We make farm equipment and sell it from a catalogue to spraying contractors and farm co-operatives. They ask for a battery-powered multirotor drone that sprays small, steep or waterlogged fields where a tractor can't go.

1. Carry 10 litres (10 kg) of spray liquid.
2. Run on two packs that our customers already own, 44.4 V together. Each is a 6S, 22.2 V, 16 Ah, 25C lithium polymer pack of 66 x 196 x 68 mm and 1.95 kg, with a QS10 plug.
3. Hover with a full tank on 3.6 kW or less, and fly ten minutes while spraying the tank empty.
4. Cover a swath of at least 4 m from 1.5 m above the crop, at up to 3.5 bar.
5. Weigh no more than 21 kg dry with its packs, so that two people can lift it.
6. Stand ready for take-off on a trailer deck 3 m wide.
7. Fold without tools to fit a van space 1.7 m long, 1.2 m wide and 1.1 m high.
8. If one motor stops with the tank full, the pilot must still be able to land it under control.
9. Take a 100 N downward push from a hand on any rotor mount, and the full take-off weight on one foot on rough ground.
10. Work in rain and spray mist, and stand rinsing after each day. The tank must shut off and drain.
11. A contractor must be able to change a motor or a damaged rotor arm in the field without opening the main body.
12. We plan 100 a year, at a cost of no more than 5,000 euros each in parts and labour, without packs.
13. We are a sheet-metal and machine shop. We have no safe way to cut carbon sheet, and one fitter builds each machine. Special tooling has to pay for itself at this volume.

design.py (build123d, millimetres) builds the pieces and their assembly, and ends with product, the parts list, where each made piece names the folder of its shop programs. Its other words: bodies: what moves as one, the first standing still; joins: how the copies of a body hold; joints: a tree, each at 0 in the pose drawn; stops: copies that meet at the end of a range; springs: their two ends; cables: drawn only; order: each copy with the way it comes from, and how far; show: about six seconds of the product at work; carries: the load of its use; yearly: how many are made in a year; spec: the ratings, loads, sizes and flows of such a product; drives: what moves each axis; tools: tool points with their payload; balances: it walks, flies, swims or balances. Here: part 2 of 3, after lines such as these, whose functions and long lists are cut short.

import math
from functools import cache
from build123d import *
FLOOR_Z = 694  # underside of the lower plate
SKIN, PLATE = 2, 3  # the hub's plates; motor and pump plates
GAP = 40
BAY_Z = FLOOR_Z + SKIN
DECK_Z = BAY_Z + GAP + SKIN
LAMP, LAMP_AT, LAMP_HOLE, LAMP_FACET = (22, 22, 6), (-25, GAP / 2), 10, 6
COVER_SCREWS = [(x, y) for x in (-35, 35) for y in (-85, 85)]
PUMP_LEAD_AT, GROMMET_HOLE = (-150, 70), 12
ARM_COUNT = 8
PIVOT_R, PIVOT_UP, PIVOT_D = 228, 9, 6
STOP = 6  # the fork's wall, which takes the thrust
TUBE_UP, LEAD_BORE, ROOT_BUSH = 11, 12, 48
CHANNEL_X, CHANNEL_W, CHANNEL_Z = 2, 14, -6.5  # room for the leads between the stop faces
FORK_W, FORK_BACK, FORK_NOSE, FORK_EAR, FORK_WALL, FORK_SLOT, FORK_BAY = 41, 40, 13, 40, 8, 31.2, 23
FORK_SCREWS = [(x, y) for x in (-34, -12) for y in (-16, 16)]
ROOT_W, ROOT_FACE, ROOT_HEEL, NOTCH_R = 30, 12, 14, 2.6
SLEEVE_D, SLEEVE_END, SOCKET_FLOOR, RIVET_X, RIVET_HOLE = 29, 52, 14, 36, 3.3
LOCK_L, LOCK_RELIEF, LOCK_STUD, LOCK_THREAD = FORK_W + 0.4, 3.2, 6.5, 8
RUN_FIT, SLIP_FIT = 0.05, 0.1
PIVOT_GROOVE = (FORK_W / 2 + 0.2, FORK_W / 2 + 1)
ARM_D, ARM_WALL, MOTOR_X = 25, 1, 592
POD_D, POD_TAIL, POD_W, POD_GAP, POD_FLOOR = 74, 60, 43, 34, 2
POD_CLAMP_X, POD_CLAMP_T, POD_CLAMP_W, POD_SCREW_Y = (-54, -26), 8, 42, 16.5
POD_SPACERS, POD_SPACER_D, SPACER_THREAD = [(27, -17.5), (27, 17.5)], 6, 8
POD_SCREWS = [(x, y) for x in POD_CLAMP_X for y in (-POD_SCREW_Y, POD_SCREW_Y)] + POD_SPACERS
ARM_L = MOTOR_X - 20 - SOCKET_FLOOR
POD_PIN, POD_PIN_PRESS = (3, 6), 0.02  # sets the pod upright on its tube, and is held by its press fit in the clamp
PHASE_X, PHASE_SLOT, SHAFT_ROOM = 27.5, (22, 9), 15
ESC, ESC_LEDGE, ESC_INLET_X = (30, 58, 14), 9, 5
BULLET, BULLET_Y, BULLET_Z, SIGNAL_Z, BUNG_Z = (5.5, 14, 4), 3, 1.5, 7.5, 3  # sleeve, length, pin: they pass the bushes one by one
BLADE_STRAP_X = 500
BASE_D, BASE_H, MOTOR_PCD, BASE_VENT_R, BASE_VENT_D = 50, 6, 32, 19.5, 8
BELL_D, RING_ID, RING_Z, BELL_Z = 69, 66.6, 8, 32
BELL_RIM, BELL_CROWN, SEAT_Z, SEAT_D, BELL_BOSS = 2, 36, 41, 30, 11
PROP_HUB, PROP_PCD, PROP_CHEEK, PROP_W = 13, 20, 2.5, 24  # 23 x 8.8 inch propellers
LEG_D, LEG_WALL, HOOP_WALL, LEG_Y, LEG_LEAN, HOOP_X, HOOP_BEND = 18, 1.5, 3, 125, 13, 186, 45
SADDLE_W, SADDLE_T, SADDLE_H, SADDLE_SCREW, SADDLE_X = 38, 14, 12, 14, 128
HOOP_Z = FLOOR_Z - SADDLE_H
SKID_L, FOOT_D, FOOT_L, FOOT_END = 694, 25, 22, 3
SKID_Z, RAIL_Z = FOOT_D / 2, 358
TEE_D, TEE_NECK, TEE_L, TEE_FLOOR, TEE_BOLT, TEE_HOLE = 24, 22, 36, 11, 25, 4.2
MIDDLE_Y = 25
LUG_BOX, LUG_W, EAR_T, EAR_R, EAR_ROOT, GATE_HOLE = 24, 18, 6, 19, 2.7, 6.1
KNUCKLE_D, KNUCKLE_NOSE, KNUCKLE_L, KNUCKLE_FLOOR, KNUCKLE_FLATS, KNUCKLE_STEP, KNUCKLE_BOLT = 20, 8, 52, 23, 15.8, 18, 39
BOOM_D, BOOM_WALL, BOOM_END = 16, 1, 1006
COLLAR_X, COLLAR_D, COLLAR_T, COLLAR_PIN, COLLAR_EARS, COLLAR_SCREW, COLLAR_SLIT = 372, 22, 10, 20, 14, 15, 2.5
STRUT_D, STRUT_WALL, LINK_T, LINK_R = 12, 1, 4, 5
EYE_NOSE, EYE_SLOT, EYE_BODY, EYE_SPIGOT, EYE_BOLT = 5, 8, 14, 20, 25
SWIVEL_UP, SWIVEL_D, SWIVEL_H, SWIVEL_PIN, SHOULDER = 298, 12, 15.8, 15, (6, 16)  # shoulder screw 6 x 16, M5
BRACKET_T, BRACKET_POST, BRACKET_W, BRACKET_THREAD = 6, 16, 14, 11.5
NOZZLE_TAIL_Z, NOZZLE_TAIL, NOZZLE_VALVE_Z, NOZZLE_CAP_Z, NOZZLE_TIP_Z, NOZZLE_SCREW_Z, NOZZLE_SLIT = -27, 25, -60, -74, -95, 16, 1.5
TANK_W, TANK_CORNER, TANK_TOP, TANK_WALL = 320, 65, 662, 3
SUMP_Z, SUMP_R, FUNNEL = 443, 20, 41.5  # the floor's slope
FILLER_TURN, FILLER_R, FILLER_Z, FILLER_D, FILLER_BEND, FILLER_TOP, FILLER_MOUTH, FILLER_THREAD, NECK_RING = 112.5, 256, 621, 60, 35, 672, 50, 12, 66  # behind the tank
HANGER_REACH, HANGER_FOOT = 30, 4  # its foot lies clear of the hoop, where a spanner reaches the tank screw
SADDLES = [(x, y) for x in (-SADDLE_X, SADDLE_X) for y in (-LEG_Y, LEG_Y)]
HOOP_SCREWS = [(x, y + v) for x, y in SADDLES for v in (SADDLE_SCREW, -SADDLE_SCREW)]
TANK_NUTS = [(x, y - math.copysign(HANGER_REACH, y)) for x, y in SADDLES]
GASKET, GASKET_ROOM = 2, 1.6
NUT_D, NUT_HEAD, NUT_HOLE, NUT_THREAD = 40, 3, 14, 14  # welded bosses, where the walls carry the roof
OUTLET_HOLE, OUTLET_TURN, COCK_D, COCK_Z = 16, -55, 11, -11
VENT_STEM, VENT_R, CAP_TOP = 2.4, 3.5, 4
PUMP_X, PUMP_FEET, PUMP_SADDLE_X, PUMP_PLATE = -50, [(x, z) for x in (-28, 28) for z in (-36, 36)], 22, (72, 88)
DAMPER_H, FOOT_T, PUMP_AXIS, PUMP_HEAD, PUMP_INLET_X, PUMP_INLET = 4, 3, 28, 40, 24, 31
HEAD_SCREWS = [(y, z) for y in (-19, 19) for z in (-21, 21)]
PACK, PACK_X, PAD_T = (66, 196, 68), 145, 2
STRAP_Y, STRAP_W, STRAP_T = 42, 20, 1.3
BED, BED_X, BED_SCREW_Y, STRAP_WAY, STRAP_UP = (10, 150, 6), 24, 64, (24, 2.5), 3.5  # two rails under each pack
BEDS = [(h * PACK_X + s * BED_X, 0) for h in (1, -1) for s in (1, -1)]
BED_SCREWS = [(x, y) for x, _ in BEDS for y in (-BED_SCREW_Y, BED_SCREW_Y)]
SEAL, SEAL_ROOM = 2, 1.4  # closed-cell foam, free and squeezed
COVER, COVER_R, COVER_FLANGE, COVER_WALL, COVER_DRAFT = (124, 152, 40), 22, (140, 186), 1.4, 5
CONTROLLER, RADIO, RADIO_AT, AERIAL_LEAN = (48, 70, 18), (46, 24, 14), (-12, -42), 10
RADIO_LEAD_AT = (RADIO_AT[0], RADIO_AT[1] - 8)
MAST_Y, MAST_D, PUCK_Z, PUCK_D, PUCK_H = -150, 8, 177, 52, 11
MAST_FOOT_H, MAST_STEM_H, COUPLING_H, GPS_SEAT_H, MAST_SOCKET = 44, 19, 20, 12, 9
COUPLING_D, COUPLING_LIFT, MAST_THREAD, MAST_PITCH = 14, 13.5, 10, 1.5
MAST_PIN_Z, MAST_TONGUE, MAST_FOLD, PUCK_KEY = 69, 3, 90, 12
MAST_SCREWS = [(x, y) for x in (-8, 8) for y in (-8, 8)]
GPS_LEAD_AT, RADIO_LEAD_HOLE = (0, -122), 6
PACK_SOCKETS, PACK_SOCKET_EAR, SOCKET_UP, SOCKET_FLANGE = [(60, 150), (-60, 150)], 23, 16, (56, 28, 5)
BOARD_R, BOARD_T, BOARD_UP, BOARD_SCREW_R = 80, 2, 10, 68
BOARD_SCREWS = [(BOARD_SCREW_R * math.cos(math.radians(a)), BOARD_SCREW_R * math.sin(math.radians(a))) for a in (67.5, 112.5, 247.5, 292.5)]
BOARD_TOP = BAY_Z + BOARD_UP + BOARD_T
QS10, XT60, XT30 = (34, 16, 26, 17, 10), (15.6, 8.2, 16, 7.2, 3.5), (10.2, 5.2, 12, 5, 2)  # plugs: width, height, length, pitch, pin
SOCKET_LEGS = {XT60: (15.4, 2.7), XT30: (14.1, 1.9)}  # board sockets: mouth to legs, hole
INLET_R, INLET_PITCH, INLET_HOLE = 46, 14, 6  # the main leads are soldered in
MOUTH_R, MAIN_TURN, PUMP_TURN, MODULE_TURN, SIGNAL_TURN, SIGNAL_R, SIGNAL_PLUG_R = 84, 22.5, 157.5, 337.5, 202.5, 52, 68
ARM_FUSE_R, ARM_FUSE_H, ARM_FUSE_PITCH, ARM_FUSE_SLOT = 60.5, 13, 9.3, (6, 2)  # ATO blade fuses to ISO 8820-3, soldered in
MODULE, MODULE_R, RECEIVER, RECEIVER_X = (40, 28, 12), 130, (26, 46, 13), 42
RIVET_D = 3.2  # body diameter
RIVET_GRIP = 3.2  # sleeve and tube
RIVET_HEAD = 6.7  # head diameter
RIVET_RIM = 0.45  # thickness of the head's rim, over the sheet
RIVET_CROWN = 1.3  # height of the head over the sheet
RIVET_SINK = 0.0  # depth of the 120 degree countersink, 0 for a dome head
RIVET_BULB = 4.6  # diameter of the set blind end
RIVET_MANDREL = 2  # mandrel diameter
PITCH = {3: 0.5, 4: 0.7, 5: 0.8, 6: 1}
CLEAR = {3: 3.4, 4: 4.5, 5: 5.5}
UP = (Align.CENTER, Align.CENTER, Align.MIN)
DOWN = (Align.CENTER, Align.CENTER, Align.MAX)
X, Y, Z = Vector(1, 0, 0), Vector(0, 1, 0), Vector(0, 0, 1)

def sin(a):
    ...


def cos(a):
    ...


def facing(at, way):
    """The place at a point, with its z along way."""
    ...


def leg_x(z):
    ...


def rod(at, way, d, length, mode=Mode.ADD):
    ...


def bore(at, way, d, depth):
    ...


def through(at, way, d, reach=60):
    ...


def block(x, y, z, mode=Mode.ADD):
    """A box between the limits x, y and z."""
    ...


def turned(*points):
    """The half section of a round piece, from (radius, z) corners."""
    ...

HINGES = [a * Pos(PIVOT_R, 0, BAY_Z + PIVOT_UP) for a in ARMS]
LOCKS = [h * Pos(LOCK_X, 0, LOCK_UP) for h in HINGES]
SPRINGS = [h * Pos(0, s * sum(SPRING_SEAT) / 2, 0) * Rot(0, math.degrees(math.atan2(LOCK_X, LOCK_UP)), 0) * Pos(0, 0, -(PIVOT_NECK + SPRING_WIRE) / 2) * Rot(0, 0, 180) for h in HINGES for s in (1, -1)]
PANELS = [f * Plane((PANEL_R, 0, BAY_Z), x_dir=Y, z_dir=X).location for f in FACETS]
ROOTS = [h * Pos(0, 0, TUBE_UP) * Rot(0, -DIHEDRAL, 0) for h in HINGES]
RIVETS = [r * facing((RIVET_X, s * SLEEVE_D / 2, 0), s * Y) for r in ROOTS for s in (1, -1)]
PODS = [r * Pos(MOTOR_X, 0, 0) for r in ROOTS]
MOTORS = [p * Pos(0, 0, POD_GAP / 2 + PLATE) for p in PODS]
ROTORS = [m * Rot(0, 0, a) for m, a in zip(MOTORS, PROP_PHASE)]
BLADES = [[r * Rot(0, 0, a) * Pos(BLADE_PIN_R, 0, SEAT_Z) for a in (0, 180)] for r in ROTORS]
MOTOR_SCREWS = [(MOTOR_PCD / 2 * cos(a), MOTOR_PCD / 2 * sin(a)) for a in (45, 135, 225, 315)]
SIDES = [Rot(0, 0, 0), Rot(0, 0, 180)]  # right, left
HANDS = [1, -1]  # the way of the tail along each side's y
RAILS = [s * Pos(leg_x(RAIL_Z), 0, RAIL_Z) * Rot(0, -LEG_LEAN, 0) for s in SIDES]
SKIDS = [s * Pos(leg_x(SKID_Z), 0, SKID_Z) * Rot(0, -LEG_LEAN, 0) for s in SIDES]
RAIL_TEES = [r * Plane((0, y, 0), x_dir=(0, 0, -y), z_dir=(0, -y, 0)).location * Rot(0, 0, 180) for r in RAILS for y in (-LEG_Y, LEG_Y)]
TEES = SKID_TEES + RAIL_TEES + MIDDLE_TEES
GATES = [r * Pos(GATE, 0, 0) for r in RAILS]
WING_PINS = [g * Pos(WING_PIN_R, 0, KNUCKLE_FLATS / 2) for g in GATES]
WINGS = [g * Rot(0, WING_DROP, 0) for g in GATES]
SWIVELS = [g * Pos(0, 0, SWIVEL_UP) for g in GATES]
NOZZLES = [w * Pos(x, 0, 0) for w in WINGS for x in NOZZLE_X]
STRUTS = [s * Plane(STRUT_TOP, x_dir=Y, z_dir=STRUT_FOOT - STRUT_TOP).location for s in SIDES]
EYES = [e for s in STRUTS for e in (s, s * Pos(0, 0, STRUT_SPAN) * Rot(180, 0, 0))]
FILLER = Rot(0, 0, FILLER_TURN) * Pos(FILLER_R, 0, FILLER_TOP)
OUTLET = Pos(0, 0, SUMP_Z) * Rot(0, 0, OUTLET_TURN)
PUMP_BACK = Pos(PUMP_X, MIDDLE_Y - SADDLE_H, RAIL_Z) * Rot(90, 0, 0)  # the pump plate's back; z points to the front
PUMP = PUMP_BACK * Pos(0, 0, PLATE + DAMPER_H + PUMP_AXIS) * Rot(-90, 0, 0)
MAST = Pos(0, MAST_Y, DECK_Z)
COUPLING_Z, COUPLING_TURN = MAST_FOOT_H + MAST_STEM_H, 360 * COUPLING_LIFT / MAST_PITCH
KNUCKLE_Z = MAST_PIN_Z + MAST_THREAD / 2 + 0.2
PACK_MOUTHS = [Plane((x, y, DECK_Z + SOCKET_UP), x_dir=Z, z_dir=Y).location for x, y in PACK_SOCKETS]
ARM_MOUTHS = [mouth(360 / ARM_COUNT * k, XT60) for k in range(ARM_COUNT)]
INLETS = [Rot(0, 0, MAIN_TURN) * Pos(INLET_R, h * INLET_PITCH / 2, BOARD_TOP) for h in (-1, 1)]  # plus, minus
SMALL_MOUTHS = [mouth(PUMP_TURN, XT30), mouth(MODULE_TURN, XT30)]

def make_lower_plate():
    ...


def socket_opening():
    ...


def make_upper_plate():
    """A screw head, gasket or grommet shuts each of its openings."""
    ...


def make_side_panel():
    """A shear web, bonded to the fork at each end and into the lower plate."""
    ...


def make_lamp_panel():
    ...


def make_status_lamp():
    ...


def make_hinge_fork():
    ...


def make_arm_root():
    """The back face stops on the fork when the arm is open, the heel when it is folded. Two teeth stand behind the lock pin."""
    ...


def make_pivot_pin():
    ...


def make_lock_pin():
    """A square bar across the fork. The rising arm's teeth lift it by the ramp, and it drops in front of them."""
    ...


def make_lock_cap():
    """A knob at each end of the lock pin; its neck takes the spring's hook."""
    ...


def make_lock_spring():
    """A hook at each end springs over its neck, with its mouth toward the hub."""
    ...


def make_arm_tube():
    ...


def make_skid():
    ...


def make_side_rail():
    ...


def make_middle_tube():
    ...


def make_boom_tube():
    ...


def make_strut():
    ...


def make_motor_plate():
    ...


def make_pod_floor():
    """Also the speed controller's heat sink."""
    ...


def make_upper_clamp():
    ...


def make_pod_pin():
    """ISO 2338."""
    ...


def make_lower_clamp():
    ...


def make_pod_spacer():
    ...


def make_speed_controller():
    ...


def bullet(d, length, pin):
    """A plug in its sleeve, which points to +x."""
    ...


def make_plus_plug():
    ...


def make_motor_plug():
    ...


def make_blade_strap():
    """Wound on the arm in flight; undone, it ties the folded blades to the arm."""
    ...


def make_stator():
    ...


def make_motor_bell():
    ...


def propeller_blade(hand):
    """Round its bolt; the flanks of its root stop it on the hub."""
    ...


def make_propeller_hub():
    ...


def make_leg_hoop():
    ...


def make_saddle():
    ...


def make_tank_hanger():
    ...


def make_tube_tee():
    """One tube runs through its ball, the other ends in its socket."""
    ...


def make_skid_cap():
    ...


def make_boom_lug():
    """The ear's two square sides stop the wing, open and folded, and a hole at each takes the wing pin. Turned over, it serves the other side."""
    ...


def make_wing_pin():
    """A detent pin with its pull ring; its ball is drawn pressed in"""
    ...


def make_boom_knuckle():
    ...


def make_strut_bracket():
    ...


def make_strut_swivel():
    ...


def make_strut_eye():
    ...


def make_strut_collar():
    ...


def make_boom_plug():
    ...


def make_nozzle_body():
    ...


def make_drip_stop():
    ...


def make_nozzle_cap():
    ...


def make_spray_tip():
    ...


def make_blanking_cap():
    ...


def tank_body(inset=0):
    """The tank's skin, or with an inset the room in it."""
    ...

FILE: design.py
def make_tank():
    with BuildPart() as tank:
        add(tank_body())
        add(tank_body(TANK_WALL), mode=Mode.SUBTRACT)
        bore(FILLER.position, -Z, FILLER_MOUTH, 2 * TANK_WALL)
        bore((0, 0, SUMP_Z), Z, OUTLET_HOLE, 2 * TANK_WALL)
        for x, y in TANK_NUTS:
            bore((x, y, TANK_TOP), -Z, NUT_HOLE, 2 * TANK_WALL)
    return tank.part


def make_tank_nut():
    """A blind boss: its flange is spin-welded on the roof, and shuts the hole."""
    with BuildPart() as nut:
        Cylinder(NUT_D / 2, NUT_HEAD, align=UP)
        Cylinder(NUT_HOLE / 2, NUT_THREAD, align=DOWN)
        bore((0, 0, NUT_HEAD), -Z, 5, NUT_THREAD)
    return nut.part


def make_filler_neck():
    with BuildPart() as neck:
        Cylinder(NECK_RING / 2, FILLER_THREAD + 3, align=DOWN)
        Hole(FILLER_D / 2)
    return neck.part


def make_filler_cap():
    with BuildPart() as cap:
        rod((0, 0, CAP_TOP), -Z, NECK_RING + 8, FILLER_THREAD + CAP_TOP)
        fillet(cap.edges().group_by(Axis.Z)[-1], 2)
        with Locations((0, 0, 1)):
            with PolarLocations(NECK_RING / 2 + 5.5, 18):
                Cylinder(2.5, 20, align=DOWN, mode=Mode.SUBTRACT)
        bore((0, 0, GASKET_ROOM), -Z, NECK_RING, 20)
        Hole(VENT_STEM / 2)
        with PolarLocations(VENT_R, 2):
            Hole(0.75)  # vents
    return cap.part


def make_vent_valve():
    """An umbrella under the cap's vents: air comes in, and liquid presses it shut."""
    r = VENT_STEM / 2
    with BuildPart() as valve:
        revolve(turned((0, GASKET_ROOM - 1.4), (2, GASKET_ROOM - 1.4), (6, GASKET_ROOM - 0.4), (6, GASKET_ROOM), (r, GASKET_ROOM), (r, CAP_TOP), (r + 0.5, CAP_TOP), (0.6, CAP_TOP + 2), (0, CAP_TOP + 2)), Axis.Z)
    return valve.part


def make_filler_strainer():
    with BuildPart() as strainer:
        revolve(turned((0, -20), (19, -20), (24.6, -3), (24.6, 0), (27, 0), (27, 1.4), (23.7, 1.4), (23.7, -2.8), (18.2, -19), (0, -19)), Axis.Z)
        with Locations((0, 0, -20)):
            with HexLocations(2.6, 5, 5):
                Cylinder(1.2, 1, align=UP, mode=Mode.SUBTRACT)
    return strainer.part


def make_outlet_grommet():
    with BuildPart() as grommet:
        revolve(turned((4.7, -2), (11, -2), (11, 0), (OUTLET_HOLE / 2 + 0.3, 0), (OUTLET_HOLE / 2 + 0.3, TANK_WALL), (9.5, TANK_WALL), (7.5, TANK_WALL + 3), (4.7, TANK_WALL + 3)), Axis.Z)
    return grommet.part


def make_outlet_elbow():
    with BuildPart() as elbow:
        rod((0, 0, TANK_WALL + 3), -Z, 10, 9)
        with Locations((0, 0, TANK_WALL + 3)):
            Cone(5.6, 4.5, 3, align=UP)  # barb behind the grommet
        rod((0, 0, -2), -Z, 18, 18)
        fillet(elbow.edges().group_by(Axis.Z)[0], 4)
        rod((0, 0, COCK_Z), X, 14, 21)
        bore((0, 0, TANK_WALL + 6), -Z, 6, 23)
        bore((0, 0, COCK_Z + 6), -Z, COCK_D, 20)
        bore((0, 0, COCK_Z), X, 5, 21)
        bore((21, 0, COCK_Z), -X, 8.1, 14)  # push-in port for 8 mm hose
    return elbow.part


def make_outlet_cock():
    """A quarter turn shuts the tank; with the hose pulled, it drains it."""
    with BuildPart() as cock:
        rod((0, 0, COCK_Z + 6), -Z, COCK_D, 16)
        block((-11, 11), (-2, 2), (COCK_Z - 16, COCK_Z - 9.2))
        bore((0, 0, COCK_Z + 6), -Z, 6, 9)
        bore((0, 0, COCK_Z), X, 5, COCK_D)
    return cock.part


# Pump, a bought unit; its axis is x and its feet point to +y
def make_pump_motor():
    with BuildPart() as pump:
        rod((0, 0, 0), -X, 40, 66)
        fillet(pump.edges().group_by(Axis.X)[0], 5)
        with BuildSketch(Plane.XZ.offset(-PUMP_AXIS)):
            RectangleRounded(68, 62, 6)
            with Locations(*PUMP_FEET):
                Circle(7)
                Circle(CLEAR[4] / 2, mode=Mode.SUBTRACT)
        extrude(amount=FOOT_T)
        block((-30, 0), (10, PUMP_AXIS), (-17, 17))
        with BuildSketch(Plane.YZ):
            RectangleRounded(50, 54, 8)
            with Locations(*HEAD_SCREWS):
                Circle(3 / 2, mode=Mode.SUBTRACT)
        extrude(amount=-7)
        bore((0, 0, 0), -X, 26.2, 58)
    return pump.part


def make_pump_rotor():
    with BuildPart() as rotor:
        rod((-0.5, 0, 0), -X, 26, 57)
        rod((0, 0, 0), X, 6, 4)
        rod((-1, 0, 0), X, 6, 2)
        rod((4, 0, 1.5), X, 16, 7)  # the eccentric that works the diaphragm
    return rotor.part


def make_pump_head():
    with BuildPart() as head:
        block((0, PUMP_HEAD), (-25, PUMP_AXIS - FOOT_T), (-27, 27))
        fillet(head.edges().filter_by(Axis.X), 8)
        rod((PUMP_INLET_X, 0, 0), -Z, 16, PUMP_INLET)
        bore((0, 0, 0), X, 24, 13)
        for y, z in HEAD_SCREWS:
            through((0, y, z), X, CLEAR[3])
        bore((PUMP_INLET_X, 0, 3), -Z, 6, PUMP_INLET + 3)
        bore((PUMP_INLET_X, 0, -PUMP_INLET), Z, 8.1, 14)  # push-in inlet for 8 mm hose
        bore((21, 0, 0), X, 5, PUMP_HEAD)
        bore((PUMP_HEAD, 0, 0), -X, 13.16, 9)  # outlet G1/4
    return head.part


def make_outlet_stem():
    with BuildPart() as stem:
        with BuildSketch():
            RegularPolygon(17 / 2, 6, major_radius=False)
        extrude(amount=8)
        Cylinder(13.16 / 2, 7, align=DOWN)
        Cylinder(7, 40, align=UP)
        Cylinder(4.52, 45, align=UP)
        Hole(2.5)
    return stem.part


def make_hose_tee():
    with BuildPart() as tee:
        rod((0, 0, 0), X, 18, 28)
        chamfer(tee.edges().filter_by(GeomType.CIRCLE), 1.5)
        rod((10, 0, 0), -Y, 15, 21)
        through((0, 0, 0), X, 5)
        bore((0, 0, 0), X, 9, 5)
        bore((10, 0, 0), -Y, 4.6, 21)
        bore((28, 0, 0), -X, 8.1, 13)
        bore((10, -21, 0), Y, 8.1, 13)
    return tee.part


def make_pump_plate():
    with BuildPart() as plate:
        with BuildSketch():
            RectangleRounded(*PUMP_PLATE, 8)
            with Locations((0, -PUMP_PLATE[1] / 2), (0, PUMP_PLATE[1] / 2)):
                RectangleRounded(38, 26, 8, mode=Mode.SUBTRACT)
            with Locations(*PUMP_FEET, *[(x, y) for x in (-PUMP_SADDLE_X, PUMP_SADDLE_X) for y in (-SADDLE_SCREW, SADDLE_SCREW)]):
                Circle(CLEAR[4] / 2, mode=Mode.SUBTRACT)
        extrude(amount=PLATE)
    return plate.part


def make_pump_damper():
    with BuildPart() as damper:
        Cylinder(7, DAMPER_H, align=UP)
        Hole(2.1)
    return damper.part


# Deck
def make_battery():
    with BuildPart() as pack:
        Box(*PACK, align=UP)
        fillet(pack.edges(), 4)
    return pack.part


def make_battery_pad():
    with BuildPart() as pad:
        with BuildSketch():
            RectangleRounded(*BED[:2], 2)
        extrude(amount=PAD_T)
    return pad.part


def make_pack_rail():
    """The straps slide through its two slots, above the deck."""
    with BuildPart() as rail:
        Box(*BED, align=UP)
        with BuildSketch(Plane.YZ):
            with Locations(*[(y, STRAP_UP - STRAP_WAY[1] / 2) for y in (-STRAP_Y, STRAP_Y)]):
                SlotOverall(*STRAP_WAY)
        extrude(amount=BED[0], both=True, mode=Mode.SUBTRACT)
        with Locations((0, -BED_SCREW_Y), (0, BED_SCREW_Y)):
            Hole(3 / 2)
    return rail.part


def make_battery_strap():
    height = BED[2] - STRAP_UP + PAD_T + PACK[2]
    with BuildPart() as strap:
        with BuildSketch(Plane.XZ):
            with Locations((0, height / 2)):
                RectangleRounded(PACK[0] + 2 * STRAP_T, height + 2 * STRAP_T, 3)
                RectangleRounded(PACK[0] - 0.4, height - 0.4, 1.5, mode=Mode.SUBTRACT)  # drawn tight
        extrude(amount=STRAP_W / 2, both=True)
        block((-12, 0), (-STRAP_W / 2 - 2, STRAP_W / 2 + 2), (height + 0.5, height + 4))  # buckle
    return strap.part


@cache
def cover_dome(inset=0):
    with BuildPart() as dome:
        with BuildSketch():
            RectangleRounded(COVER[0] - 2 * inset, COVER[1] - 2 * inset, COVER_R - inset)
        extrude(amount=COVER[2] - inset, taper=COVER_DRAFT)
        fillet(dome.faces().sort_by(Axis.Z)[-1].edges(), 8 - inset)
    return dome.part


def make_cover():
    with BuildPart() as cover:
        with BuildSketch():
            RectangleRounded(*COVER_FLANGE, 12)
        extrude(amount=COVER_WALL)
        add(cover_dome())
        add(cover_dome(COVER_WALL), mode=Mode.SUBTRACT)
        with Locations(*COVER_SCREWS):
            Hole(CLEAR[4] / 2)
        with Locations(RADIO_LEAD_AT):
            Hole(RADIO_LEAD_HOLE / 2)  # the radio's tape seals it
    return cover.part


def make_cover_gasket():
    with BuildPart() as gasket:
        with BuildSketch():
            RectangleRounded(*COVER_FLANGE, 12)
            RectangleRounded(*COVER[:2], COVER_R, mode=Mode.SUBTRACT)
            with Locations(*COVER_SCREWS):
                Circle(CLEAR[3] / 2, mode=Mode.SUBTRACT)
        extrude(amount=SEAL)
    return gasket.part


def make_socket_gasket():
    opening = socket_opening()
    with BuildPart() as gasket:
        with BuildSketch():
            RectangleRounded(*SOCKET_FLANGE[:2], 3)
            add(opening, mode=Mode.SUBTRACT)
        extrude(amount=SEAL)
    return gasket.part


def case(size):
    with BuildPart() as box:
        Box(*size, align=UP)
        fillet(box.edges().filter_by(Axis.Z), 4)
        chamfer(box.faces().sort_by(Axis.Z)[-1].edges(), 1)
    return box.part


def make_controller_pad():
    with BuildPart() as pad:
        with BuildSketch():
            RectangleRounded(*CONTROLLER[:2], 4)
        extrude(amount=PLATE)
    return pad.part


def make_aerial():
    with BuildPart() as aerial:
        revolve(turned((0, 0), (4.5, 0), (4.5, 18), (3.8, 20), (3, 73), (2, 75), (0, 75)), Axis.Z)
        rod((0, 0, 5), (-cos(AERIAL_LEAN), 0, -sin(AERIAL_LEAN)), 7, 6)
    return aerial.part


# Folding mast, a bought unit. Four screws and the hinge's tongue keep the compass's heading; the coupling screws down over the hinge.
def make_mast_foot():
    with BuildPart() as foot:
        revolve(turned((0, 0), (15, 0), (15, 8), (7, 12), (7, MAST_FOOT_H - 1), (6, MAST_FOOT_H), (0, MAST_FOOT_H)), Axis.Z)
        for x, y in MAST_SCREWS:
            bore((x, y, 0), Z, 3, 7.5)
    return foot.part


def make_mast_stem():
    r = (MAST_THREAD - SLIP_FIT) / 2
    with BuildPart() as stem:
        revolve(turned((0, MAST_FOOT_H), (4.5, MAST_FOOT_H), (4.5, COUPLING_Z - 2), (6, COUPLING_Z - 2), (6, COUPLING_Z), (r, COUPLING_Z), (r, MAST_PIN_Z), (0, MAST_PIN_Z)), Axis.Z)
        with Locations((0, 0, MAST_PIN_Z)):
            Sphere(r, arc_size1=0, align=UP)
            block((-r, r), (-MAST_TONGUE / 2, MAST_TONGUE / 2), (-MAST_D / 2, r), Mode.SUBTRACT)
            rod((0, -MAST_TONGUE, 0), Y, 3, 2 * MAST_TONGUE)
    return stem.part


def make_mast_coupling():
    with BuildPart() as coupling:
        Cylinder(COUPLING_D / 2, COUPLING_H, align=UP)
        chamfer(coupling.edges().filter_by(GeomType.CIRCLE), 1)
        Hole(MAST_THREAD / 2)
    return coupling.part


def make_mast():
    r, collar, top = MAST_THREAD / 2, COUPLING_Z + COUPLING_H + COUPLING_LIFT, PUCK_Z - GPS_SEAT_H + MAST_SOCKET
    with BuildPart() as mast:
        revolve(turned((0, KNUCKLE_Z), (r, KNUCKLE_Z), (r, collar), (r + 0.6, collar), (r + 0.6, collar + 1), (MAST_D / 2, collar + 2), (MAST_D / 2, top), (0, top)), Axis.Z)
        with BuildSketch(Plane.XZ):
            with Locations((0, MAST_PIN_Z)):
                Circle(MAST_D / 2)
                Rectangle(MAST_D, KNUCKLE_Z - MAST_PIN_Z, align=(Align.CENTER, Align.MIN))
                Circle((3 + RUN_FIT) / 2, mode=Mode.SUBTRACT)
        extrude(amount=(MAST_TONGUE - RUN_FIT) / 2, both=True)
    return mast.part


def make_gps_seat():
    with BuildPart() as seat:
        revolve(turned((0, 0), (5.5, 0), (5.5, 7), (17, GPS_SEAT_H - 1.5), (17, GPS_SEAT_H), (0, GPS_SEAT_H)), Axis.Z)
        bore((0, 0, 0), Z, MAST_D, MAST_SOCKET)
        rod((0, -PUCK_KEY, GPS_SEAT_H), Z, 4, 1.5)  # points the compass to the front
    return seat.part


def make_gps():
    with BuildPart() as puck:
        Cylinder(PUCK_D / 2, PUCK_H, align=UP)
        fillet(puck.edges().group_by(Axis.Z)[-1], 6)
        chamfer(puck.edges().group_by(Axis.Z)[0], 2)
        bore((0, -PUCK_KEY, 0), Z, 4 + SLIP_FIT, 2)
    return puck.part


# Board and plugs
def make_distribution_board():
    with BuildPart() as board:
        with BuildSketch():
            RegularPolygon(BOARD_R, 2 * ARM_COUNT, major_radius=False, rotation=90 / ARM_COUNT)
        extrude(amount=BOARD_T)
        with Locations(*BOARD_SCREWS):
            Hole(3.2 / 2)
        with Locations(*[tuple(p.position)[:2] for p in INLETS]):
            Hole(INLET_HOLE / 2)
        for kind, mouths in ((XT60, ARM_MOUTHS), (XT30, SMALL_MOUTHS)):
            back, hole = SOCKET_LEGS[kind]
            with Locations(*[tuple((m * Pos(-back, h * kind[3] / 2)).position)[:2] for m in mouths for h in HANDS]):
                Hole(hole / 2)
        with BuildSketch():
            with PolarLocations(ARM_FUSE_R, ARM_COUNT):
                with GridLocations(0, ARM_FUSE_PITCH, 1, 2):
                    SlotOverall(*ARM_FUSE_SLOT, rotation=90)  # for the fuses' blades
        extrude(amount=BOARD_T, mode=Mode.SUBTRACT)
    return board.part


def plug_shell(kind):
    """Two cut corners key it."""
    with BuildSketch(Plane.YZ) as shell:
        Rectangle(*kind[:2])
        chamfer(shell.vertices().group_by(Axis.X)[0], kind[1] / 4)
    return shell.sketch


def socket(kind):
    with BuildPart() as part:
        extrude(plug_shell(kind), amount=-kind[2])
        for h in HANDS:
            bore((0, h * kind[3] / 2, 0), -X, kind[4], 7.5)
    return part.part


def plug(kind):
    with BuildPart() as part:
        extrude(plug_shell(kind), amount=kind[2])
        for h in HANDS:
            rod((0, h * kind[3] / 2, 0), -X, kind[4] + 0.04, 7)
    return part.part


def make_pack_socket():
    """It has the pins, so that a pack's live contacts lie sunk in its plug."""
    face = -SOCKET_UP - SKIN - SEAL_ROOM
    with BuildPart() as part:
        add(plug(QS10).rotate(Axis.Z, 180))
        with BuildSketch(Plane.YZ.offset(face)):
            RectangleRounded(*SOCKET_FLANGE[:2], 3)
        extrude(amount=-SOCKET_FLANGE[2])
        for h in HANDS:
            through((0, h * PACK_SOCKET_EAR, 0), X, 3)
    return part.part


def make_cable_tie():
    """Round a frame tube and the pump's leads, which lie toward +x."""
    with BuildPart() as tie:
        for wall, mode in ((1, Mode.ADD), (0, Mode.SUBTRACT)):
            with BuildSketch():
                Circle(LEG_D / 2 + wall - 0.02)
                Polygon(*[(x, h * y) for h in HANDS for x, y in ((6, 6.7 + wall), (12 + wall, 3.4 + wall))[::h]], align=None)
            extrude(amount=1.8, both=True, mode=mode)
        block((-2.5, 2.5), (LEG_D / 2 + 0.5, LEG_D / 2 + 4.5), (-3, 3))
    return tie.part


# Standard parts
def drive_socket(top, across, depth):
    with BuildPart() as key:
        with BuildSketch(Plane.XY.offset(top)):
            RegularPolygon(across / 2, 6, major_radius=False)
        extrude(amount=-depth)
    return key.part


def shank(m, length):
    tip = 0.6 * PITCH[m]
    return [(0, -length), (m / 2 - tip, -length), (m / 2, tip - length), (m / 2, 0)]


@cache
def button_screw(m, length):
    """ISO 7380."""
    r, k = 0.95 * m, 0.55 * m
    with BuildPart() as screw:
        revolve(turned(*shank(m, length), (r, 0), (r, 0.15 * k), (0.82 * r, 0.62 * k), (0.48 * r, k), (0, k)), Axis.Z)
        add(drive_socket(k, {3: 2, 4: 2.5}[m], 0.6 * k), mode=Mode.SUBTRACT)
    return screw.part


@cache
def cap_screw(m, length):
    """ISO 4762."""
    r = {3: 5.5, 4: 7}[m] / 2
    with BuildPart() as screw:
        revolve(turned(*shank(m, length), (r, 0), (r, 0.9 * m), (r - 0.1 * m, m), (0, m)), Axis.Z)
        add(drive_socket(m, {3: 2.5, 4: 3}[m], 0.55 * m), mode=Mode.SUBTRACT)
    return screw.part


@cache
def lock_nut(m):
    """ISO 10511."""
    across, hexagon, height = {3: (5.5, 2.4, 4), 4: (7, 3.2, 5), 5: (8, 4.7, 6.2)}[m]
    with BuildPart() as nut:
        with BuildSketch():
            RegularPolygon(across / 2, 6, major_radius=False)
        extrude(amount=hexagon)
        Cylinder(0.47 * across, height, align=UP)
        Hole(m / 2)
    return nut.part


def washer(inside, outside, thick):
    with BuildPart() as ring:
        Cylinder(outside / 2, thick, align=UP)
        Hole(inside / 2)
    return ring.part


def e_clip(groove, outside):
    """DIN 6799; its mouth points to +x."""
    with BuildPart() as clip:
        add(washer(groove, outside, 0.7))
        block((0, outside), (-0.42 * groove, 0.42 * groove), (0, 0.7), Mode.SUBTRACT)
    return clip.part


def standoff(length):
    with BuildPart() as part:
        with BuildSketch():
            RegularPolygon(5.5 / 2, 6, major_radius=False)
        extrude(amount=length)
        bore((0, 0, 0), Z, 3, min(8, length / 2))
        bore((0, 0, length), -Z, 3, min(8, length / 2))
    return part.part


def make_tank_screw():
    """ISO 4017."""
    with BuildPart() as screw:
        with BuildSketch():
            RegularPolygon(8 / 2, 6, major_radius=False)
        extrude(amount=3.5)
        revolve(turned(*shank(5, 16), (0, 0)), Axis.Z)
    return screw.part


def make_shoulder_screw():
    """ISO 7379."""
    r, length = SHOULDER[0] / 2, SHOULDER[1]
    with BuildPart() as screw:
        revolve(turned(*shank(5, 9.5)[:3], (2.5, -2.4), (1.93, -2.4), (1.93, 0), (r, 0), (r, length), (5, length), (5, length + 4.5), (0, length + 4.5)), Axis.Z)
        add(drive_socket(length + 4.5, 3, 2.4), mode=Mode.SUBTRACT)
    return screw.part


def bush(d, length):
    """Keeps the leads off the edge of a hole; its flange stands on z = 0."""
    with BuildPart() as part:
        revolve(turned((d / 2 - 1, -length), (d / 2 - 0.3, -length), (d / 2, 0.6 - length), (d / 2, 0), (d / 2 + 1.5, 0), (d / 2 + 1.5, 1), (d / 2 - 0.5, 1), (d / 2 - 1, 0.5)), Axis.Z)
    return part.part


def make_lead_plug():
    """Shuts the arm tube round its three leads."""
    with BuildPart() as bung:
        rod((0, 0, 0), X, ARM_D, 1.5)
        rod((0, 0, 0), -X, ARM_D - 2 * ARM_WALL + 0.5, 8)
        through((0, 0, BUNG_Z), X, 9.6)
    return bung.part


def grommet(bore_d):
    with BuildPart() as part:
        r = GROMMET_HOLE / 2
        revolve(turned((bore_d / 2, 2), (8, 2), (8, 0), (r, 0), (r, -SKIN), (7, -SKIN), (r, -SKIN - 2), (bore_d / 2, -SKIN - 2)), Axis.Z)
    return part.part


def make_rivet_body():
    bore, back = RIVET_MANDREL / 2, -RIVET_GRIP
    with BuildPart() as body:
        with BuildSketch(Plane.XZ):
            with BuildLine():
                Polyline((RIVET_HEAD / 2, RIVET_RIM), (RIVET_HEAD / 2, 0), (RIVET_D / 2, -RIVET_SINK), (RIVET_D / 2, back))
                Spline((RIVET_D / 2, back), (RIVET_BULB / 2, back - 0.4 * RIVET_D), (0.54 * RIVET_D, back - RIVET_D), tangents=((1, 0), (-0.2, -1)))  # swollen by the mandrel
                Polyline((0.54 * RIVET_D, back - RIVET_D), (bore, back - RIVET_D), (bore, RIVET_CROWN))
                ThreePointArc((bore, RIVET_CROWN), (0.32 * RIVET_HEAD, RIVET_RIM + 0.72 * (RIVET_CROWN - RIVET_RIM)), (RIVET_HEAD / 2, RIVET_RIM))
            make_face()
        revolve(axis=Axis.Z)
    return body.part


def make_rivet_mandrel():
    top, tail = 0.3 * RIVET_CROWN, -RIVET_GRIP - RIVET_D
    with BuildPart() as mandrel:
        with Locations((0, 0, (top + tail) / 2)):
            Cylinder(RIVET_MANDREL / 2, top - tail)  # broken off inside the head
        with Locations((0, 0, tail - 0.2 * RIVET_D)):
            Cylinder(0.46 * RIVET_D, 0.4 * RIVET_D)
        fillet(mandrel.edges().group_by(Axis.Z)[0], 0.25 * RIVET_D)
    return mandrel.part


def copies(piece, places):
    return [place * piece for place in places]


OVER = Rot(180, 0, 0)
ALONG_X = Rot(0, 90, 0)
ALONG_Y = Rot(-90, 0, 0)
PROP_SCREWS = (-PROP_PCD / 2, PROP_PCD / 2)
PUMP_BOLTS = [(x, y) for x in (-PUMP_SADDLE_X, PUMP_SADDLE_X) for y in (-SADDLE_SCREW, SADDLE_SCREW)]
SIDE_ARMS = (0, ARM_COUNT // 2)  # over the wings
FREE_ARMS = [k for k in range(ARM_COUNT) if k not in SIDE_ARMS]
STRAPS = [(h * PACK_X, y) for h in HANDS for y in (-STRAP_Y, STRAP_Y)]
COVER_Z = DECK_Z + SEAL_ROOM
PACK_Z = DECK_Z + BED[2] + PAD_T
RADIO_PLACE = Pos(*RADIO_AT, COVER_Z + COVER[2])
LAMP_PLACE = PANELS[LAMP_FACET] * Pos(*LAMP_AT)
TIE_Z, TIE_X = (620, 410), -205
TIES = [Plane((-leg_x(z), LEG_Y, z), x_dir=-Y, z_dir=(sin(LEG_LEAN), 0, cos(LEG_LEAN))).location for z in TIE_Z] + [Plane((TIE_X, MIDDLE_Y, RAIL_Z), x_dir=Z, z_dir=X).location]
MODULE_PLACE = Rot(0, 0, MODULE_TURN) * Pos(MODULE_R, 0, BAY_Z)
RECEIVER_PLACE = Pos(RECEIVER_X, 0, DECK_Z)  # under the cover, which passes its signal
BALL_TIP = math.sqrt(TEE_D ** 2 - TEE_HOLE ** 2) / 2
# Bolt and nut of each tee: through the tube in its ball, then through the tube in its socket. On a leg the first lies along the socket.
TEE_BOLTS = [(t * facing((0, 0, -BALL_TIP), -Z), t * Pos(0, 0, TEE_FLOOR)) if t in RAIL_TEES and z == 0 else (t * facing((0, TEE_D / 2, z), Y), t * facing((0, -TEE_D / 2, z), -Y))
             for t in TEES for z in (0, TEE_BOLT)]

if __name__ == "__main__":
    assembly = Compound(children=[
        Pos(0, 0, FLOOR_Z) * make_lower_plate(),  # Lower plate-1
        Pos(0, 0, DECK_Z - SKIN) * make_upper_plate(),  # Upper plate-1
        *copies(make_side_panel(), [p for k, p in enumerate(PANELS) if k != LAMP_FACET]),  # Side panel
        PANELS[LAMP_FACET] * make_lamp_panel(),  # Lamp panel-1
        LAMP_PLACE * make_status_lamp(),  # Status lamp-1
        *copies(make_hinge_fork(), HINGES),  # Hinge fork
        *copies(bush(LEAD_BORE - SLIP_FIT, FORK_WALL - 0.5), [h * facing((-STOP - FORK_WALL, 0, TUBE_UP), -X) for h in HINGES]),  # Fork bush
        *copies(button_screw(4, 10), [h * Pos(x, y, GAP + SKIN - PIVOT_UP) for h in HINGES for x, y in FORK_SCREWS]),  # Deck screw
        *copies(button_screw(4, 10), [h * Pos(x, y, -PIVOT_UP - SKIN) * OVER for k, h in enumerate(HINGES) if k not in SIDE_ARMS for x, y in FORK_SCREWS]),  # Belly screw
        *copies(make_strut_bracket(), [s * Pos(PIVOT_R, 0, FLOOR_Z) for s in SIDES]),  # Strut bracket
        *copies(button_screw(4, 16), [s * Pos(PIVOT_R + x, y, FLOOR_Z - BRACKET_T) * OVER for s in SIDES for x, y in FORK_SCREWS]),  # Bracket screw
        *copies(standoff(GAP), [Pos(x, y, BAY_Z) for x, y in COVER_SCREWS]),  # Hub spacer
        *copies(button_screw(3, 6), [Pos(x, y, FLOOR_Z) * OVER for x, y in COVER_SCREWS + BOARD_SCREWS]),  # Spacer screw
        Pos(*PUMP_LEAD_AT, BAY_Z) * grommet(8),  # Grommet-1
        Pos(*GPS_LEAD_AT, DECK_Z) * grommet(2.5),  # Deck grommet-1
        *copies(standoff(BOARD_UP), [Pos(x, y, BAY_Z) for x, y in BOARD_SCREWS]),  # Board spacer
        Pos(0, 0, BOARD_TOP - BOARD_T) * make_distribution_board(),  # Distribution board-1
        *copies(button_screw(3, 6), [Pos(x, y, BOARD_TOP) for x, y in BOARD_SCREWS]),  # Board screw
        *copies(socket(XT60), ARM_MOUTHS),  # Arm socket
        *copies(plug(XT60), ARM_MOUTHS),  # Arm plug
        *copies(socket(QS10), [m * Rot(0, 0, 180) for m in PACK_MOUTHS]),  # Power plug
        *copies(socket(XT30), SMALL_MOUTHS),  # Small socket
        *copies(plug(XT30), SMALL_MOUTHS),  # Small plug
        MODULE_PLACE * case(MODULE),  # Power module-1
        RECEIVER_PLACE * case(RECEIVER),  # Receiver-1
        *copies(make_pack_socket(), PACK_MOUTHS),  # Pack socket
        *copies(make_socket_gasket(), [Pos(x, y, DECK_Z - SKIN - SEAL) for x, y in PACK_SOCKETS]),  # Socket gasket
        *copies(button_screw(3, 8), [Pos(x + h * PACK_SOCKET_EAR, y, DECK_Z) for x, y in PACK_SOCKETS for h in HANDS]),  # Socket screw
        Pos(0, 0, DECK_Z) * make_controller_pad(),  # Controller pad-1
        Pos(0, 0, DECK_Z + PLATE) * case(CONTROLLER),  # Flight controller-1
        Pos(0, 0, DECK_Z) * make_cover_gasket(),  # Cover gasket-1
        Pos(0, 0, COVER_Z) * make_cover(),  # Cover-1
        *copies(button_screw(3, 10), [Pos(x, y, COVER_Z + COVER_WALL) for x, y in COVER_SCREWS]),  # Cover screw
        RADIO_PLACE * case(RADIO),  # Telemetry radio-1
        RADIO_PLACE * Pos(RADIO[0] / 2 + 6, 0, 8) * Rot(0, AERIAL_LEAN, 0) * Pos(0, 0, -5) * make_aerial(),  # Aerial-1
        MAST * make_mast_foot(),  # Mast foot-1
        *copies(button_screw(3, 8), [MAST * Pos(x, y, -SKIN) * OVER for x, y in MAST_SCREWS]),  # Mast screw
        MAST * make_mast_stem(),  # Mast stem-1
        MAST * Pos(0, 0, COUPLING_Z) * make_mast_coupling(),  # Mast coupling-1
        MAST * make_mast(),  # Mast-1
        MAST * Pos(0, 0, PUCK_Z - GPS_SEAT_H) * make_gps_seat(),  # GPS seat-1
        MAST * Pos(0, 0, PUCK_Z) * make_gps(),  # GPS receiver-1
        *copies(make_pack_rail(), [Pos(x, y, DECK_Z) for x, y in BEDS]),  # Pack rail
        *copies(button_screw(3, 8), [Pos(x, y, DECK_Z - SKIN) * OVER for x, y in BED_SCREWS]),  # Rail screw
        *copies(make_battery_pad(), [Pos(x, y, PACK_Z - PAD_T) for x, y in BEDS]),  # Battery pad
        *copies(make_battery(), [Pos(h * PACK_X, 0, PACK_Z) for h in HANDS]),  # Battery
        *copies(make_battery_strap(), [Pos(x, y, DECK_Z + STRAP_UP) for x, y in STRAPS]),  # Battery strap
        *copies(make_pivot_pin(), [h * ALONG_Y for h in HINGES]),  # Pivot pin
        *copies(e_clip(5, 11), [h * ALONG_Y * Pos(0, 0, PIVOT_GROOVE[0] + 0.05) * Rot(0, 0, -90) for h in HINGES]),  # Pivot clip
        *copies(washer(6.4, 11, 0.5), [h * facing((0, s * ROOT_W / 2, 0), s * Y) for h in HINGES for s in HANDS]),  # Thrust washer
        *copies(make_lock_pin(), LOCKS),  # Lock pin
        *copies(make_lock_cap(), [p * facing((0, s * LOCK_L / 2, 0), s * Y) for p in LOCKS for s in HANDS]),  # Lock cap
        *copies(make_lock_spring(), SPRINGS),  # Lock spring
        *copies(make_arm_root(), ROOTS),  # Arm root
        *copies(washer(LEAD_BORE - 2, LEAD_BORE - SLIP_FIT, ROOT_BUSH), [r * facing((CHANNEL_X, 0, 0), X) for r in ROOTS]),  # Root bush
        *copies(make_arm_tube(), [r * ALONG_X for r in ROOTS]),  # Arm tube
        *copies(make_lead_plug(), [r * Pos(SOCKET_FLOOR + ARM_L, 0, 0) for r in ROOTS]),  # Tube plug
        *copies(make_rivet_body(), RIVETS),  # Root rivet
        *copies(make_rivet_mandrel(), RIVETS),  # Rivet mandrel
        *copies(make_blade_strap(), [r * facing((BLADE_STRAP_X, 0, 0), X) for r in ROOTS]),  # Blade strap
        *copies(make_pod_pin(), [p * Pos(POD_CLAMP_X[0], 0, POD_GAP / 2 - POD_PIN[1]) for p in PODS]),  # Pod pin
        *copies(make_upper_clamp(), [p * Pos(x, 0, 0) for p in PODS for x in POD_CLAMP_X]),  # Upper clamp

        *copies(make_lower_clamp(), [p * Pos(x, 0, 0) * OVER for p in PODS for x in POD_CLAMP_X]),  # Lower clamp
        *copies(make_pod_spacer(), [p * Pos(x, y, -POD_GAP / 2) for p in PODS for x, y in POD_SPACERS]),  # Pod spacer
        *copies(make_motor_plate(), [p * Pos(0, 0, POD_GAP / 2) for p in PODS]),  # Motor plate
        *copies(make_pod_floor(), [p * Pos(0, 0, -POD_GAP / 2 - POD_FLOOR) for p in PODS]),  # Pod floor
        *copies(button_screw(3, 8), [m * Pos(x, y, 0) for m in MOTORS for x, y in POD_SCREWS]),  # Pod screw
        *copies(button_screw(3, 25), [p * Pos(x, y, -POD_GAP / 2 - POD_FLOOR) * OVER for p in PODS for x, y in POD_SCREWS[:4]]),  # Clamp screw
        *copies(button_screw(3, 8), [p * Pos(x, y, -POD_GAP / 2 - POD_FLOOR) * OVER for p in PODS for x, y in POD_SPACERS]),  # Floor screw
        *copies(make_speed_controller(), [p * Pos(0, 0, -POD_GAP / 2) for p in PODS]),  # Speed controller
        *copies(make_plus_plug(), [p * Pos(ESC_INLET_X, BULLET_Y, BULLET_Z) for p in PODS]),  # Plus plug
        *copies(bullet(*BULLET), [p * Pos(ESC_INLET_X, -BULLET_Y, BULLET_Z) for p in PODS]),  # Minus plug
        *copies(bullet(4, BULLET[1], 2.5), [p * Pos(ESC_INLET_X, 0, SIGNAL_Z) for p in PODS]),  # Signal plug
        *copies(make_motor_plug(), [p * Pos(PHASE_X, 0, ESC_LEDGE - POD_GAP / 2) * Rot(0, -90, 0) for p in PODS]),  # Motor plug
        *copies(button_screw(4, 8), [m * Pos(x, y, -PLATE) * OVER for m in MOTORS for x, y in MOTOR_SCREWS]),  # Motor screw
        *copies(make_stator(), MOTORS),  # Stator
        *copies(make_motor_bell(), ROTORS),  # Motor bell
        *copies(make_propeller_hub(), [r * Pos(0, 0, SEAT_Z) for r in ROTORS[0::2]]),  # Propeller hub CCW
        *copies(propeller_blade(1), [b for pair in BLADES[0::2] for b in pair]),  # Propeller CCW
        *copies(make_propeller_hub(), [r * Pos(0, 0, SEAT_Z) for r in ROTORS[1::2]]),  # Propeller hub CW
        *copies(propeller_blade(-1), [b for pair in BLADES[1::2] for b in pair]),  # Propeller CW
        *copies(cap_screw(4, 20), [r * Pos(x, 0, SEAT_Z + PROP_HUB) for r in ROTORS for x in PROP_SCREWS]),  # Propeller screw
        *copies(make_leg_hoop(), [Pos(0, y, HOOP_Z) for y in (-LEG_Y, LEG_Y)]),  # Leg hoop
        *copies(make_saddle(), [Pos(x, y, HOOP_Z) for x, y in SADDLES] + [PUMP_BACK * Pos(x, 0, -SADDLE_H) * turn for turn in (Rot(0, 0, 0), OVER) for x in (-PUMP_SADDLE_X, PUMP_SADDLE_X)]),  # Saddle
        *copies(make_tank_hanger(), [Pos(x, y, HOOP_Z) * OVER * Rot(0, 0, 180 * (y < 0)) for x, y in SADDLES]),  # Tank hanger
        *copies(cap_screw(4, 25), [Pos(x, y, BAY_Z) for x, y in HOOP_SCREWS]),  # Hoop screw
        *copies(make_skid(), [s * ALONG_Y for s in SKIDS]),  # Skid
        *copies(make_skid_cap(), [s * facing((0, h * SKID_L / 2, 0), h * Y) for s in SKIDS for h in HANDS]),  # Skid cap
        *copies(make_side_rail(), [r * Rot(90, 0, 0) for r in RAILS]),  # Side rail
        Pos(0, MIDDLE_Y, RAIL_Z) * ALONG_X * make_middle_tube(),  # Middle tube-1
        *copies(make_tube_tee(), TEES),  # Tube tee
        *copies(button_screw(4, 30), [head for head, _ in TEE_BOLTS] + [r * Pos(0, 0, LUG_BOX / 2) for r in RAILS]),  # Frame bolt
        *copies(lock_nut(4), [nut for _, nut in TEE_BOLTS] + [r * Pos(0, 0, -LUG_BOX / 2) * OVER for r in RAILS]),  # Frame nut
        *copies(make_boom_lug(), [RAILS[0], RAILS[1] * OVER]),  # Boom lug
        *copies(make_boom_knuckle(), [w * ALONG_X for w in WINGS]),  # Boom knuckle
        *copies(make_shoulder_screw(), [g * Pos(0, 0, KNUCKLE_FLATS / 2 - SHOULDER[1]) for g in GATES]),  # Gate bolt
        *copies(lock_nut(5), [g * Pos(0, 0, KNUCKLE_FLATS / 2 - SHOULDER[1]) * OVER for g in GATES]),  # Gate nut
        *copies(make_wing_pin(), WING_PINS),  # Wing pin
        *copies(make_boom_tube(), [w * ALONG_X for w in WINGS]),  # Boom tube
        *copies(button_screw(3, 25), [w * Pos(KNUCKLE_BOLT, 0, KNUCKLE_D / 2) for w in WINGS]),  # Boom bolt
        *copies(lock_nut(3), [w * Pos(KNUCKLE_BOLT, 0, -KNUCKLE_D / 2) * OVER for w in WINGS]),  # Boom nut
        *copies(make_boom_plug(), [w * Pos(BOOM_END, 0, 0) * ALONG_X for w in WINGS]),  # Boom plug
        *copies(make_strut_collar(), [w * Pos(COLLAR_X, 0, 0) for w in WINGS]),  # Strut collar
        *copies(cap_screw(3, 14), [w * facing((COLLAR_X, -COLLAR_EARS / 2, -COLLAR_SCREW), -Y) for w in WINGS]),  # Collar screw
        *copies(make_strut_swivel(), SWIVELS),  # Strut swivel
        *copies(make_shoulder_screw(), [s * Pos(0, 0, SHOULDER[1]) * OVER for s in SWIVELS]),  # Swivel screw
        *copies(make_strut(), STRUTS),  # Strut
        *copies(make_strut_eye(), EYES),  # Strut eye
        *copies(cap_screw(3, 18), [e * facing((-STRUT_D / 2, 0, EYE_BOLT), -X) for e in EYES]),  # Strut bolt
        *copies(lock_nut(3), [e * facing((STRUT_D / 2, 0, EYE_BOLT), X) for e in EYES]),  # Strut nut
        *copies(button_screw(4, 20), [e * facing((-STRUT_D / 2, 0, 0), -X) for e in EYES]),  # Eye bolt
        *copies(lock_nut(4), [e * facing((STRUT_D / 2, 0, 0), X) for e in EYES]),  # Eye nut
        *copies(make_nozzle_body(), NOZZLES),  # Nozzle body
        *copies(make_drip_stop(), [n * facing((-23, 0, NOZZLE_VALVE_Z), -X) for n in NOZZLES]),  # Drip stop
        *copies(make_nozzle_cap(), [n * Pos(0, 0, NOZZLE_TIP_Z) for n in NOZZLES]),  # Nozzle cap
        *copies(make_spray_tip(), [n * Pos(0, 0, NOZZLE_TIP_Z) for n in NOZZLES]),  # Spray tip
        *copies(cap_screw(3, 12), [n * facing((0, -6, NOZZLE_SCREW_Z), -Y) for n in NOZZLES]),  # Nozzle screw
        *copies(make_blanking_cap(), [n * facing((NOZZLE_TAIL - 10, 0, NOZZLE_TAIL_Z), X) for n in NOZZLES[2::3]]),  # Blanking cap
        make_tank(),  # Tank-1
        *copies(make_tank_nut(), [Pos(x, y, TANK_TOP) for x, y in TANK_NUTS]),  # Tank nut
        *copies(make_tank_screw(), [Pos(x, y, TANK_TOP + NUT_HEAD + HANGER_FOOT) for x, y in TANK_NUTS]),  # Tank screw
        FILLER * make_filler_neck(),  # Filler neck-1
        FILLER * make_filler_strainer(),  # Filler strainer-1
        FILLER * Pos(0, 0, GASKET_ROOM - GASKET) * washer(55, NECK_RING + 0.5, GASKET),  # Filler gasket-1
        FILLER * make_filler_cap(),  # Filler cap-1
        FILLER * make_vent_valve(),  # Vent valve-1
        OUTLET * make_outlet_grommet(),  # Outlet grommet-1
        OUTLET * make_outlet_elbow(),  # Outlet elbow-1
        OUTLET * make_outlet_cock(),  # Outlet cock-1
        *copies(make_cable_tie(), TIES),  # Cable tie
        PUMP_BACK * make_pump_plate(),  # Pump plate-1
        *copies(button_screw(4, 35), [PUMP_BACK * Pos(x, y, PLATE) for x, y in PUMP_BOLTS]),  # Saddle bolt
        *copies(lock_nut(4), [PUMP_BACK * Pos(x, y, -2 * SADDLE_H) * OVER for x, y in PUMP_BOLTS]),  # Saddle nut
        *copies(make_pump_damper(), [PUMP_BACK * Pos(x, y, PLATE) for x, y in PUMP_FEET]),  # Pump damper
        *copies(button_screw(4, 16), [PUMP_BACK * Pos(x, y, PLATE + DAMPER_H + FOOT_T) for x, y in PUMP_FEET]),  # Pump bolt
        *copies(lock_nut(4), [PUMP_BACK * Pos(x, y, 0) * OVER for x, y in PUMP_FEET]),  # Pump nut
        PUMP * make_pump_motor(),  # Pump motor-1
        PUMP * make_pump_rotor(),  # Pump rotor-1
        PUMP * make_pump_head(),  # Pump head-1
        *copies(cap_screw(3, 45), [PUMP * Pos(PUMP_HEAD, y, z) * ALONG_X for y, z in HEAD_SCREWS]),  # Head screw
        PUMP * Pos(PUMP_HEAD, 0, 0) * ALONG_X * make_outlet_stem(),  # Outlet stem-1
        PUMP * Pos(PUMP_HEAD + 40, 0, 0) * make_hose_tee(),  # Hose tee-1
    ])


def at(place, x=0, y=0, z=0):
    return [round(v, 3) for v in (place * Pos(x, y, z)).position]


def way(place, x=0, y=0, z=0):
    return [round(v, 5) for v in ((place * Pos(x, y, z)).position - place.position).normalized()]


def names(piece, k=0, each=1):
    """The copies of a piece that belong to unit k."""
    return [f"{piece}-{k * each + n + 1}" for n in range(each)]


def one(piece, k=0):
    return f"{piece}-{k + 1}"


def thread(male, d, pitch, start, end):
    return {"male": male, "d": d, "pitch": pitch, "from": list(start), "to": list(end)}


def made(folder, material, finish, **more):
    return {"folder": folder, "material": material, "finish": finish, **more}


def bought(name, material, finish, grams, **more):
    return {"bought": name, "material": material, "finish": finish, "grams": grams, **more}


def standard(name):
    return {"bought": name, "material": "stainless steel A2", "finish": "stainless steel"}


AL, AL_STRONG, AL_SHEET, LAMINATE = "aluminium 6061-T6", "aluminium 7075-T6", "aluminium 5052-H32", "phenolic laminate"
SHAFT_STEEL, SPRING_STEEL = "stainless steel 420", "stainless steel 304"
TANK_PLASTIC, COVER_PLASTIC, RUBBER, FOAM = "HDPE", "ASA", "rubber EPDM", "foam"
BLACK, SILVER, RED, CARBON = "black anodised", "aluminium", "#b01820 anodised", "#17191d plastic"
MOTOR_UNIT = "brushless outrunner motor 6215, 24 slots, 28 poles, 170 KV, 44.4 V, 35 A, 50 A peak, balanced, with 14 AWG leads"
PROP_UNIT = "folding carbon propeller 23 x 8.8 inch with friction blade hinges, "
MAST_UNIT = "folding GPS mast 177 mm with locking sleeve"
RIVET_UNIT = "blind rivet 3.2 x 8, dome, aluminium, multi-grip, grip 1 to 5"
COCK_UNIT = "push-in angle stop cock with barbed 10 mm stem, for 8 mm tube, 10 bar"
SHOULDER_SCREW = bought("shoulder screw 6 x 16, M5, ISO 7379, stainless", "stainless steel A2", "stainless steel", 7, threads=[thread(True, 5, 0.8, (0, 0, -2.4), (0, 0, -9.5))])
NOZZLE_UNIT = "clamp-on spray nozzle for a 16 mm boom, with diaphragm drip stop, wing cap and flat-fan tip 110-015, 10 bar"
PUMP_UNIT = "diaphragm pump with brushless motor 44 V 60 W and built-in controller, 5 L/min, 3.5 bar, IP67"
TEE_UNIT = "push-in run tee G1/4, 8 mm tube, 10 bar"
RADIO_UNIT = "telemetry radio 915 MHz 5 V 0.5 W with whip aerial"
WORLD = Location()

pieces = {
    "Lower plate": made("lower_plate", AL, BLACK),
    "Upper plate": made("upper_plate", AL, BLACK),
    "Side panel": made("side_panel", AL_SHEET, BLACK),
    "Lamp panel": made("lamp_panel", AL_SHEET, BLACK),
    "Hinge fork": made("hinge_fork", AL_STRONG, BLACK),
    "Arm root": made("arm_root", AL_STRONG, BLACK),
    "Pivot pin": made("pivot_pin", SHAFT_STEEL, "stainless steel"),
    "Lock pin": made("lock_pin", SHAFT_STEEL, "stainless steel", threads=[thread(False, 4, 0.7, (0, h * LOCK_L / 2, 0), (0, h * (LOCK_L / 2 - LOCK_THREAD), 0)) for h in HANDS]),
    "Lock cap": made("lock_cap", AL_STRONG, RED, threads=[thread(True, 4, 0.7, (0, 0, -1.1), (0, 0, -LOCK_STUD))]),
    "Lock spring": made("lock_spring", SPRING_STEEL, "stainless steel"),
    "Arm tube": made("arm_tube", AL, BLACK),
    "Upper clamp": made("upper_clamp", AL, BLACK),
    "Lower clamp": made("lower_clamp", AL, BLACK),
    "Pod spacer": made("pod_spacer", AL, SILVER),
    "Motor plate": made("motor_plate", AL, BLACK),
    "Pod floor": made("pod_floor", AL_SHEET, BLACK),
    "Leg hoop": made("leg_hoop", AL, SILVER),
    "Saddle": made("saddle", AL, BLACK),
    "Tank hanger": made("tank_hanger", AL, BLACK),
    "Skid": made("skid", AL, SILVER),
    "Side rail": made("side_rail", AL, SILVER),
    "Middle tube": made("middle_tube", AL, SILVER),
    "Tube tee": made("tube_tee", AL, SILVER),
    "Boom lug": made("boom_lug", AL, BLACK),
    "Boom knuckle": made("boom_knuckle", AL, BLACK),
    "Boom tube": made("boom_tube", AL_STRONG, BLACK),
    "Strut": made("strut", AL, BLACK),
    "Strut eye": made("strut_eye", AL, BLACK),
    "Strut collar": made("strut_collar", AL, BLACK),
    "Strut swivel": made("strut_swivel", AL, BLACK),
    "Strut bracket": made("strut_bracket", AL, BLACK),
    "Tank": made("tank", TANK_PLASTIC, "#e6e4da plastic"),
    "Pump plate": made("pump_plate", LAMINATE, CARBON),
    "Pump damper": made("pump_damper", RUBBER, "black rubber"),
    "Pack rail": made("pack_rail", AL, BLACK),
    "Battery pad": made("battery_pad", RUBBER, "black rubber"),
    "Cover gasket": made("cover_gasket", FOAM, "black foam"),
    "Socket gasket": made("socket_gasket", FOAM, "black foam"),
    "Controller pad": made("controller_pad", FOAM, "dark grey foam"),
    "Cover": made("cover", COVER_PLASTIC, "#d9dde3 plastic"),
    "Distribution board": made("distribution_board", "FR4", "black plastic"),
    "Stator": bought(MOTOR_UNIT, "aluminium", BLACK, 215, threads=[thread(False, 4, 0.7, (x, y, 0), (x, y, BASE_H)) for x, y in MOTOR_SCREWS]),
    "Motor bell": bought(MOTOR_UNIT, "aluminium", BLACK, 135, threads=[thread(False, 4, 0.7, (x, 0, SEAT_Z), (x, 0, BELL_Z)) for x in PROP_SCREWS]),
    "Propeller hub CCW": bought(PROP_UNIT + "CCW", "aluminium", SILVER, 30),
    "Propeller CCW": bought(PROP_UNIT + "CCW", "carbon fibre", CARBON, 27),
    "Propeller hub CW": bought(PROP_UNIT + "CW", "aluminium", SILVER, 30),
    "Propeller CW": bought(PROP_UNIT + "CW", "carbon fibre", CARBON, 27),
    "Blade strap": bought("hook-and-loop tie 12 x 400", "webbing", "black fabric", 2, flexible=True),
    "Mast foot": bought(MAST_UNIT, "aluminium", BLACK, 20, threads=[thread(False, 3, 0.5, (x, y, 0), (x, y, 7.5)) for x, y in MAST_SCREWS]),
    "Mast stem": bought(MAST_UNIT, "aluminium", SILVER, 5),
    "Mast coupling": bought(MAST_UNIT, "aluminium", BLACK, 4, threads=[thread(False, MAST_THREAD, MAST_PITCH, (0, 0, KNUCKLE_Z - COUPLING_Z), (0, 0, COUPLING_H))]),
    "Mast": bought(MAST_UNIT, "aluminium", SILVER, 10, threads=[thread(True, MAST_THREAD, MAST_PITCH, (0, 0, KNUCKLE_Z), (0, 0, COUPLING_Z + COUPLING_H + COUPLING_LIFT))]),
    "GPS seat": bought(MAST_UNIT, "aluminium", BLACK, 8),
    "Status lamp": bought("LED status lamp module 5 V 0.5 W, potted", "PC", "#e8962e plastic", 6),
    "Speed controller": bought("sensorless brushless speed controller (ESC) 60 A, 12S 50 V, potted, with plug-in terminals", "aluminium", "dark grey anodised", 68),
    "Battery": bought("lithium polymer battery pack 6S 22.2 V 16 Ah 25C, with protection board, thermistor and balance lead", "lithium polymer", "#8f1420 plastic", 1950),
    "Battery strap": bought("hook-and-loop battery strap 20 x 350 with buckle", "webbing", "black fabric", 9, flexible=True),
    "Flight controller": bought("agricultural flight controller 5 V 3 W with IMU, barometer and pump output", "aluminium", "dark grey anodised", 90),
    "Power module": bought("power module 12S in, 5 V 3 A out, fused, with voltage sensing, potted IP67", "aluminium", BLACK, 35),
    "Receiver": bought("radio receiver 2.4 GHz, 9 channels, S.Bus, 5 V", "ABS", "black plastic", 15),
    "Telemetry radio": bought(RADIO_UNIT, "ASA", "black plastic", 20),
    "Aerial": bought(RADIO_UNIT, "TPU", "grey plastic", 8),
    "GPS receiver": bought("GPS receiver with compass 5 V 0.3 W", "ASA", "black plastic", 35),
    "Arm socket": bought("XT60PW board socket 60 A", "PA6", "yellow plastic", 5),
    "Arm plug": bought("XT60 plug 60 A", "PA6", "yellow plastic", 4),
    "Plus plug": bought("4 mm bullet socket in a sleeve, 70 A", "PA6", "red plastic", 1.5),
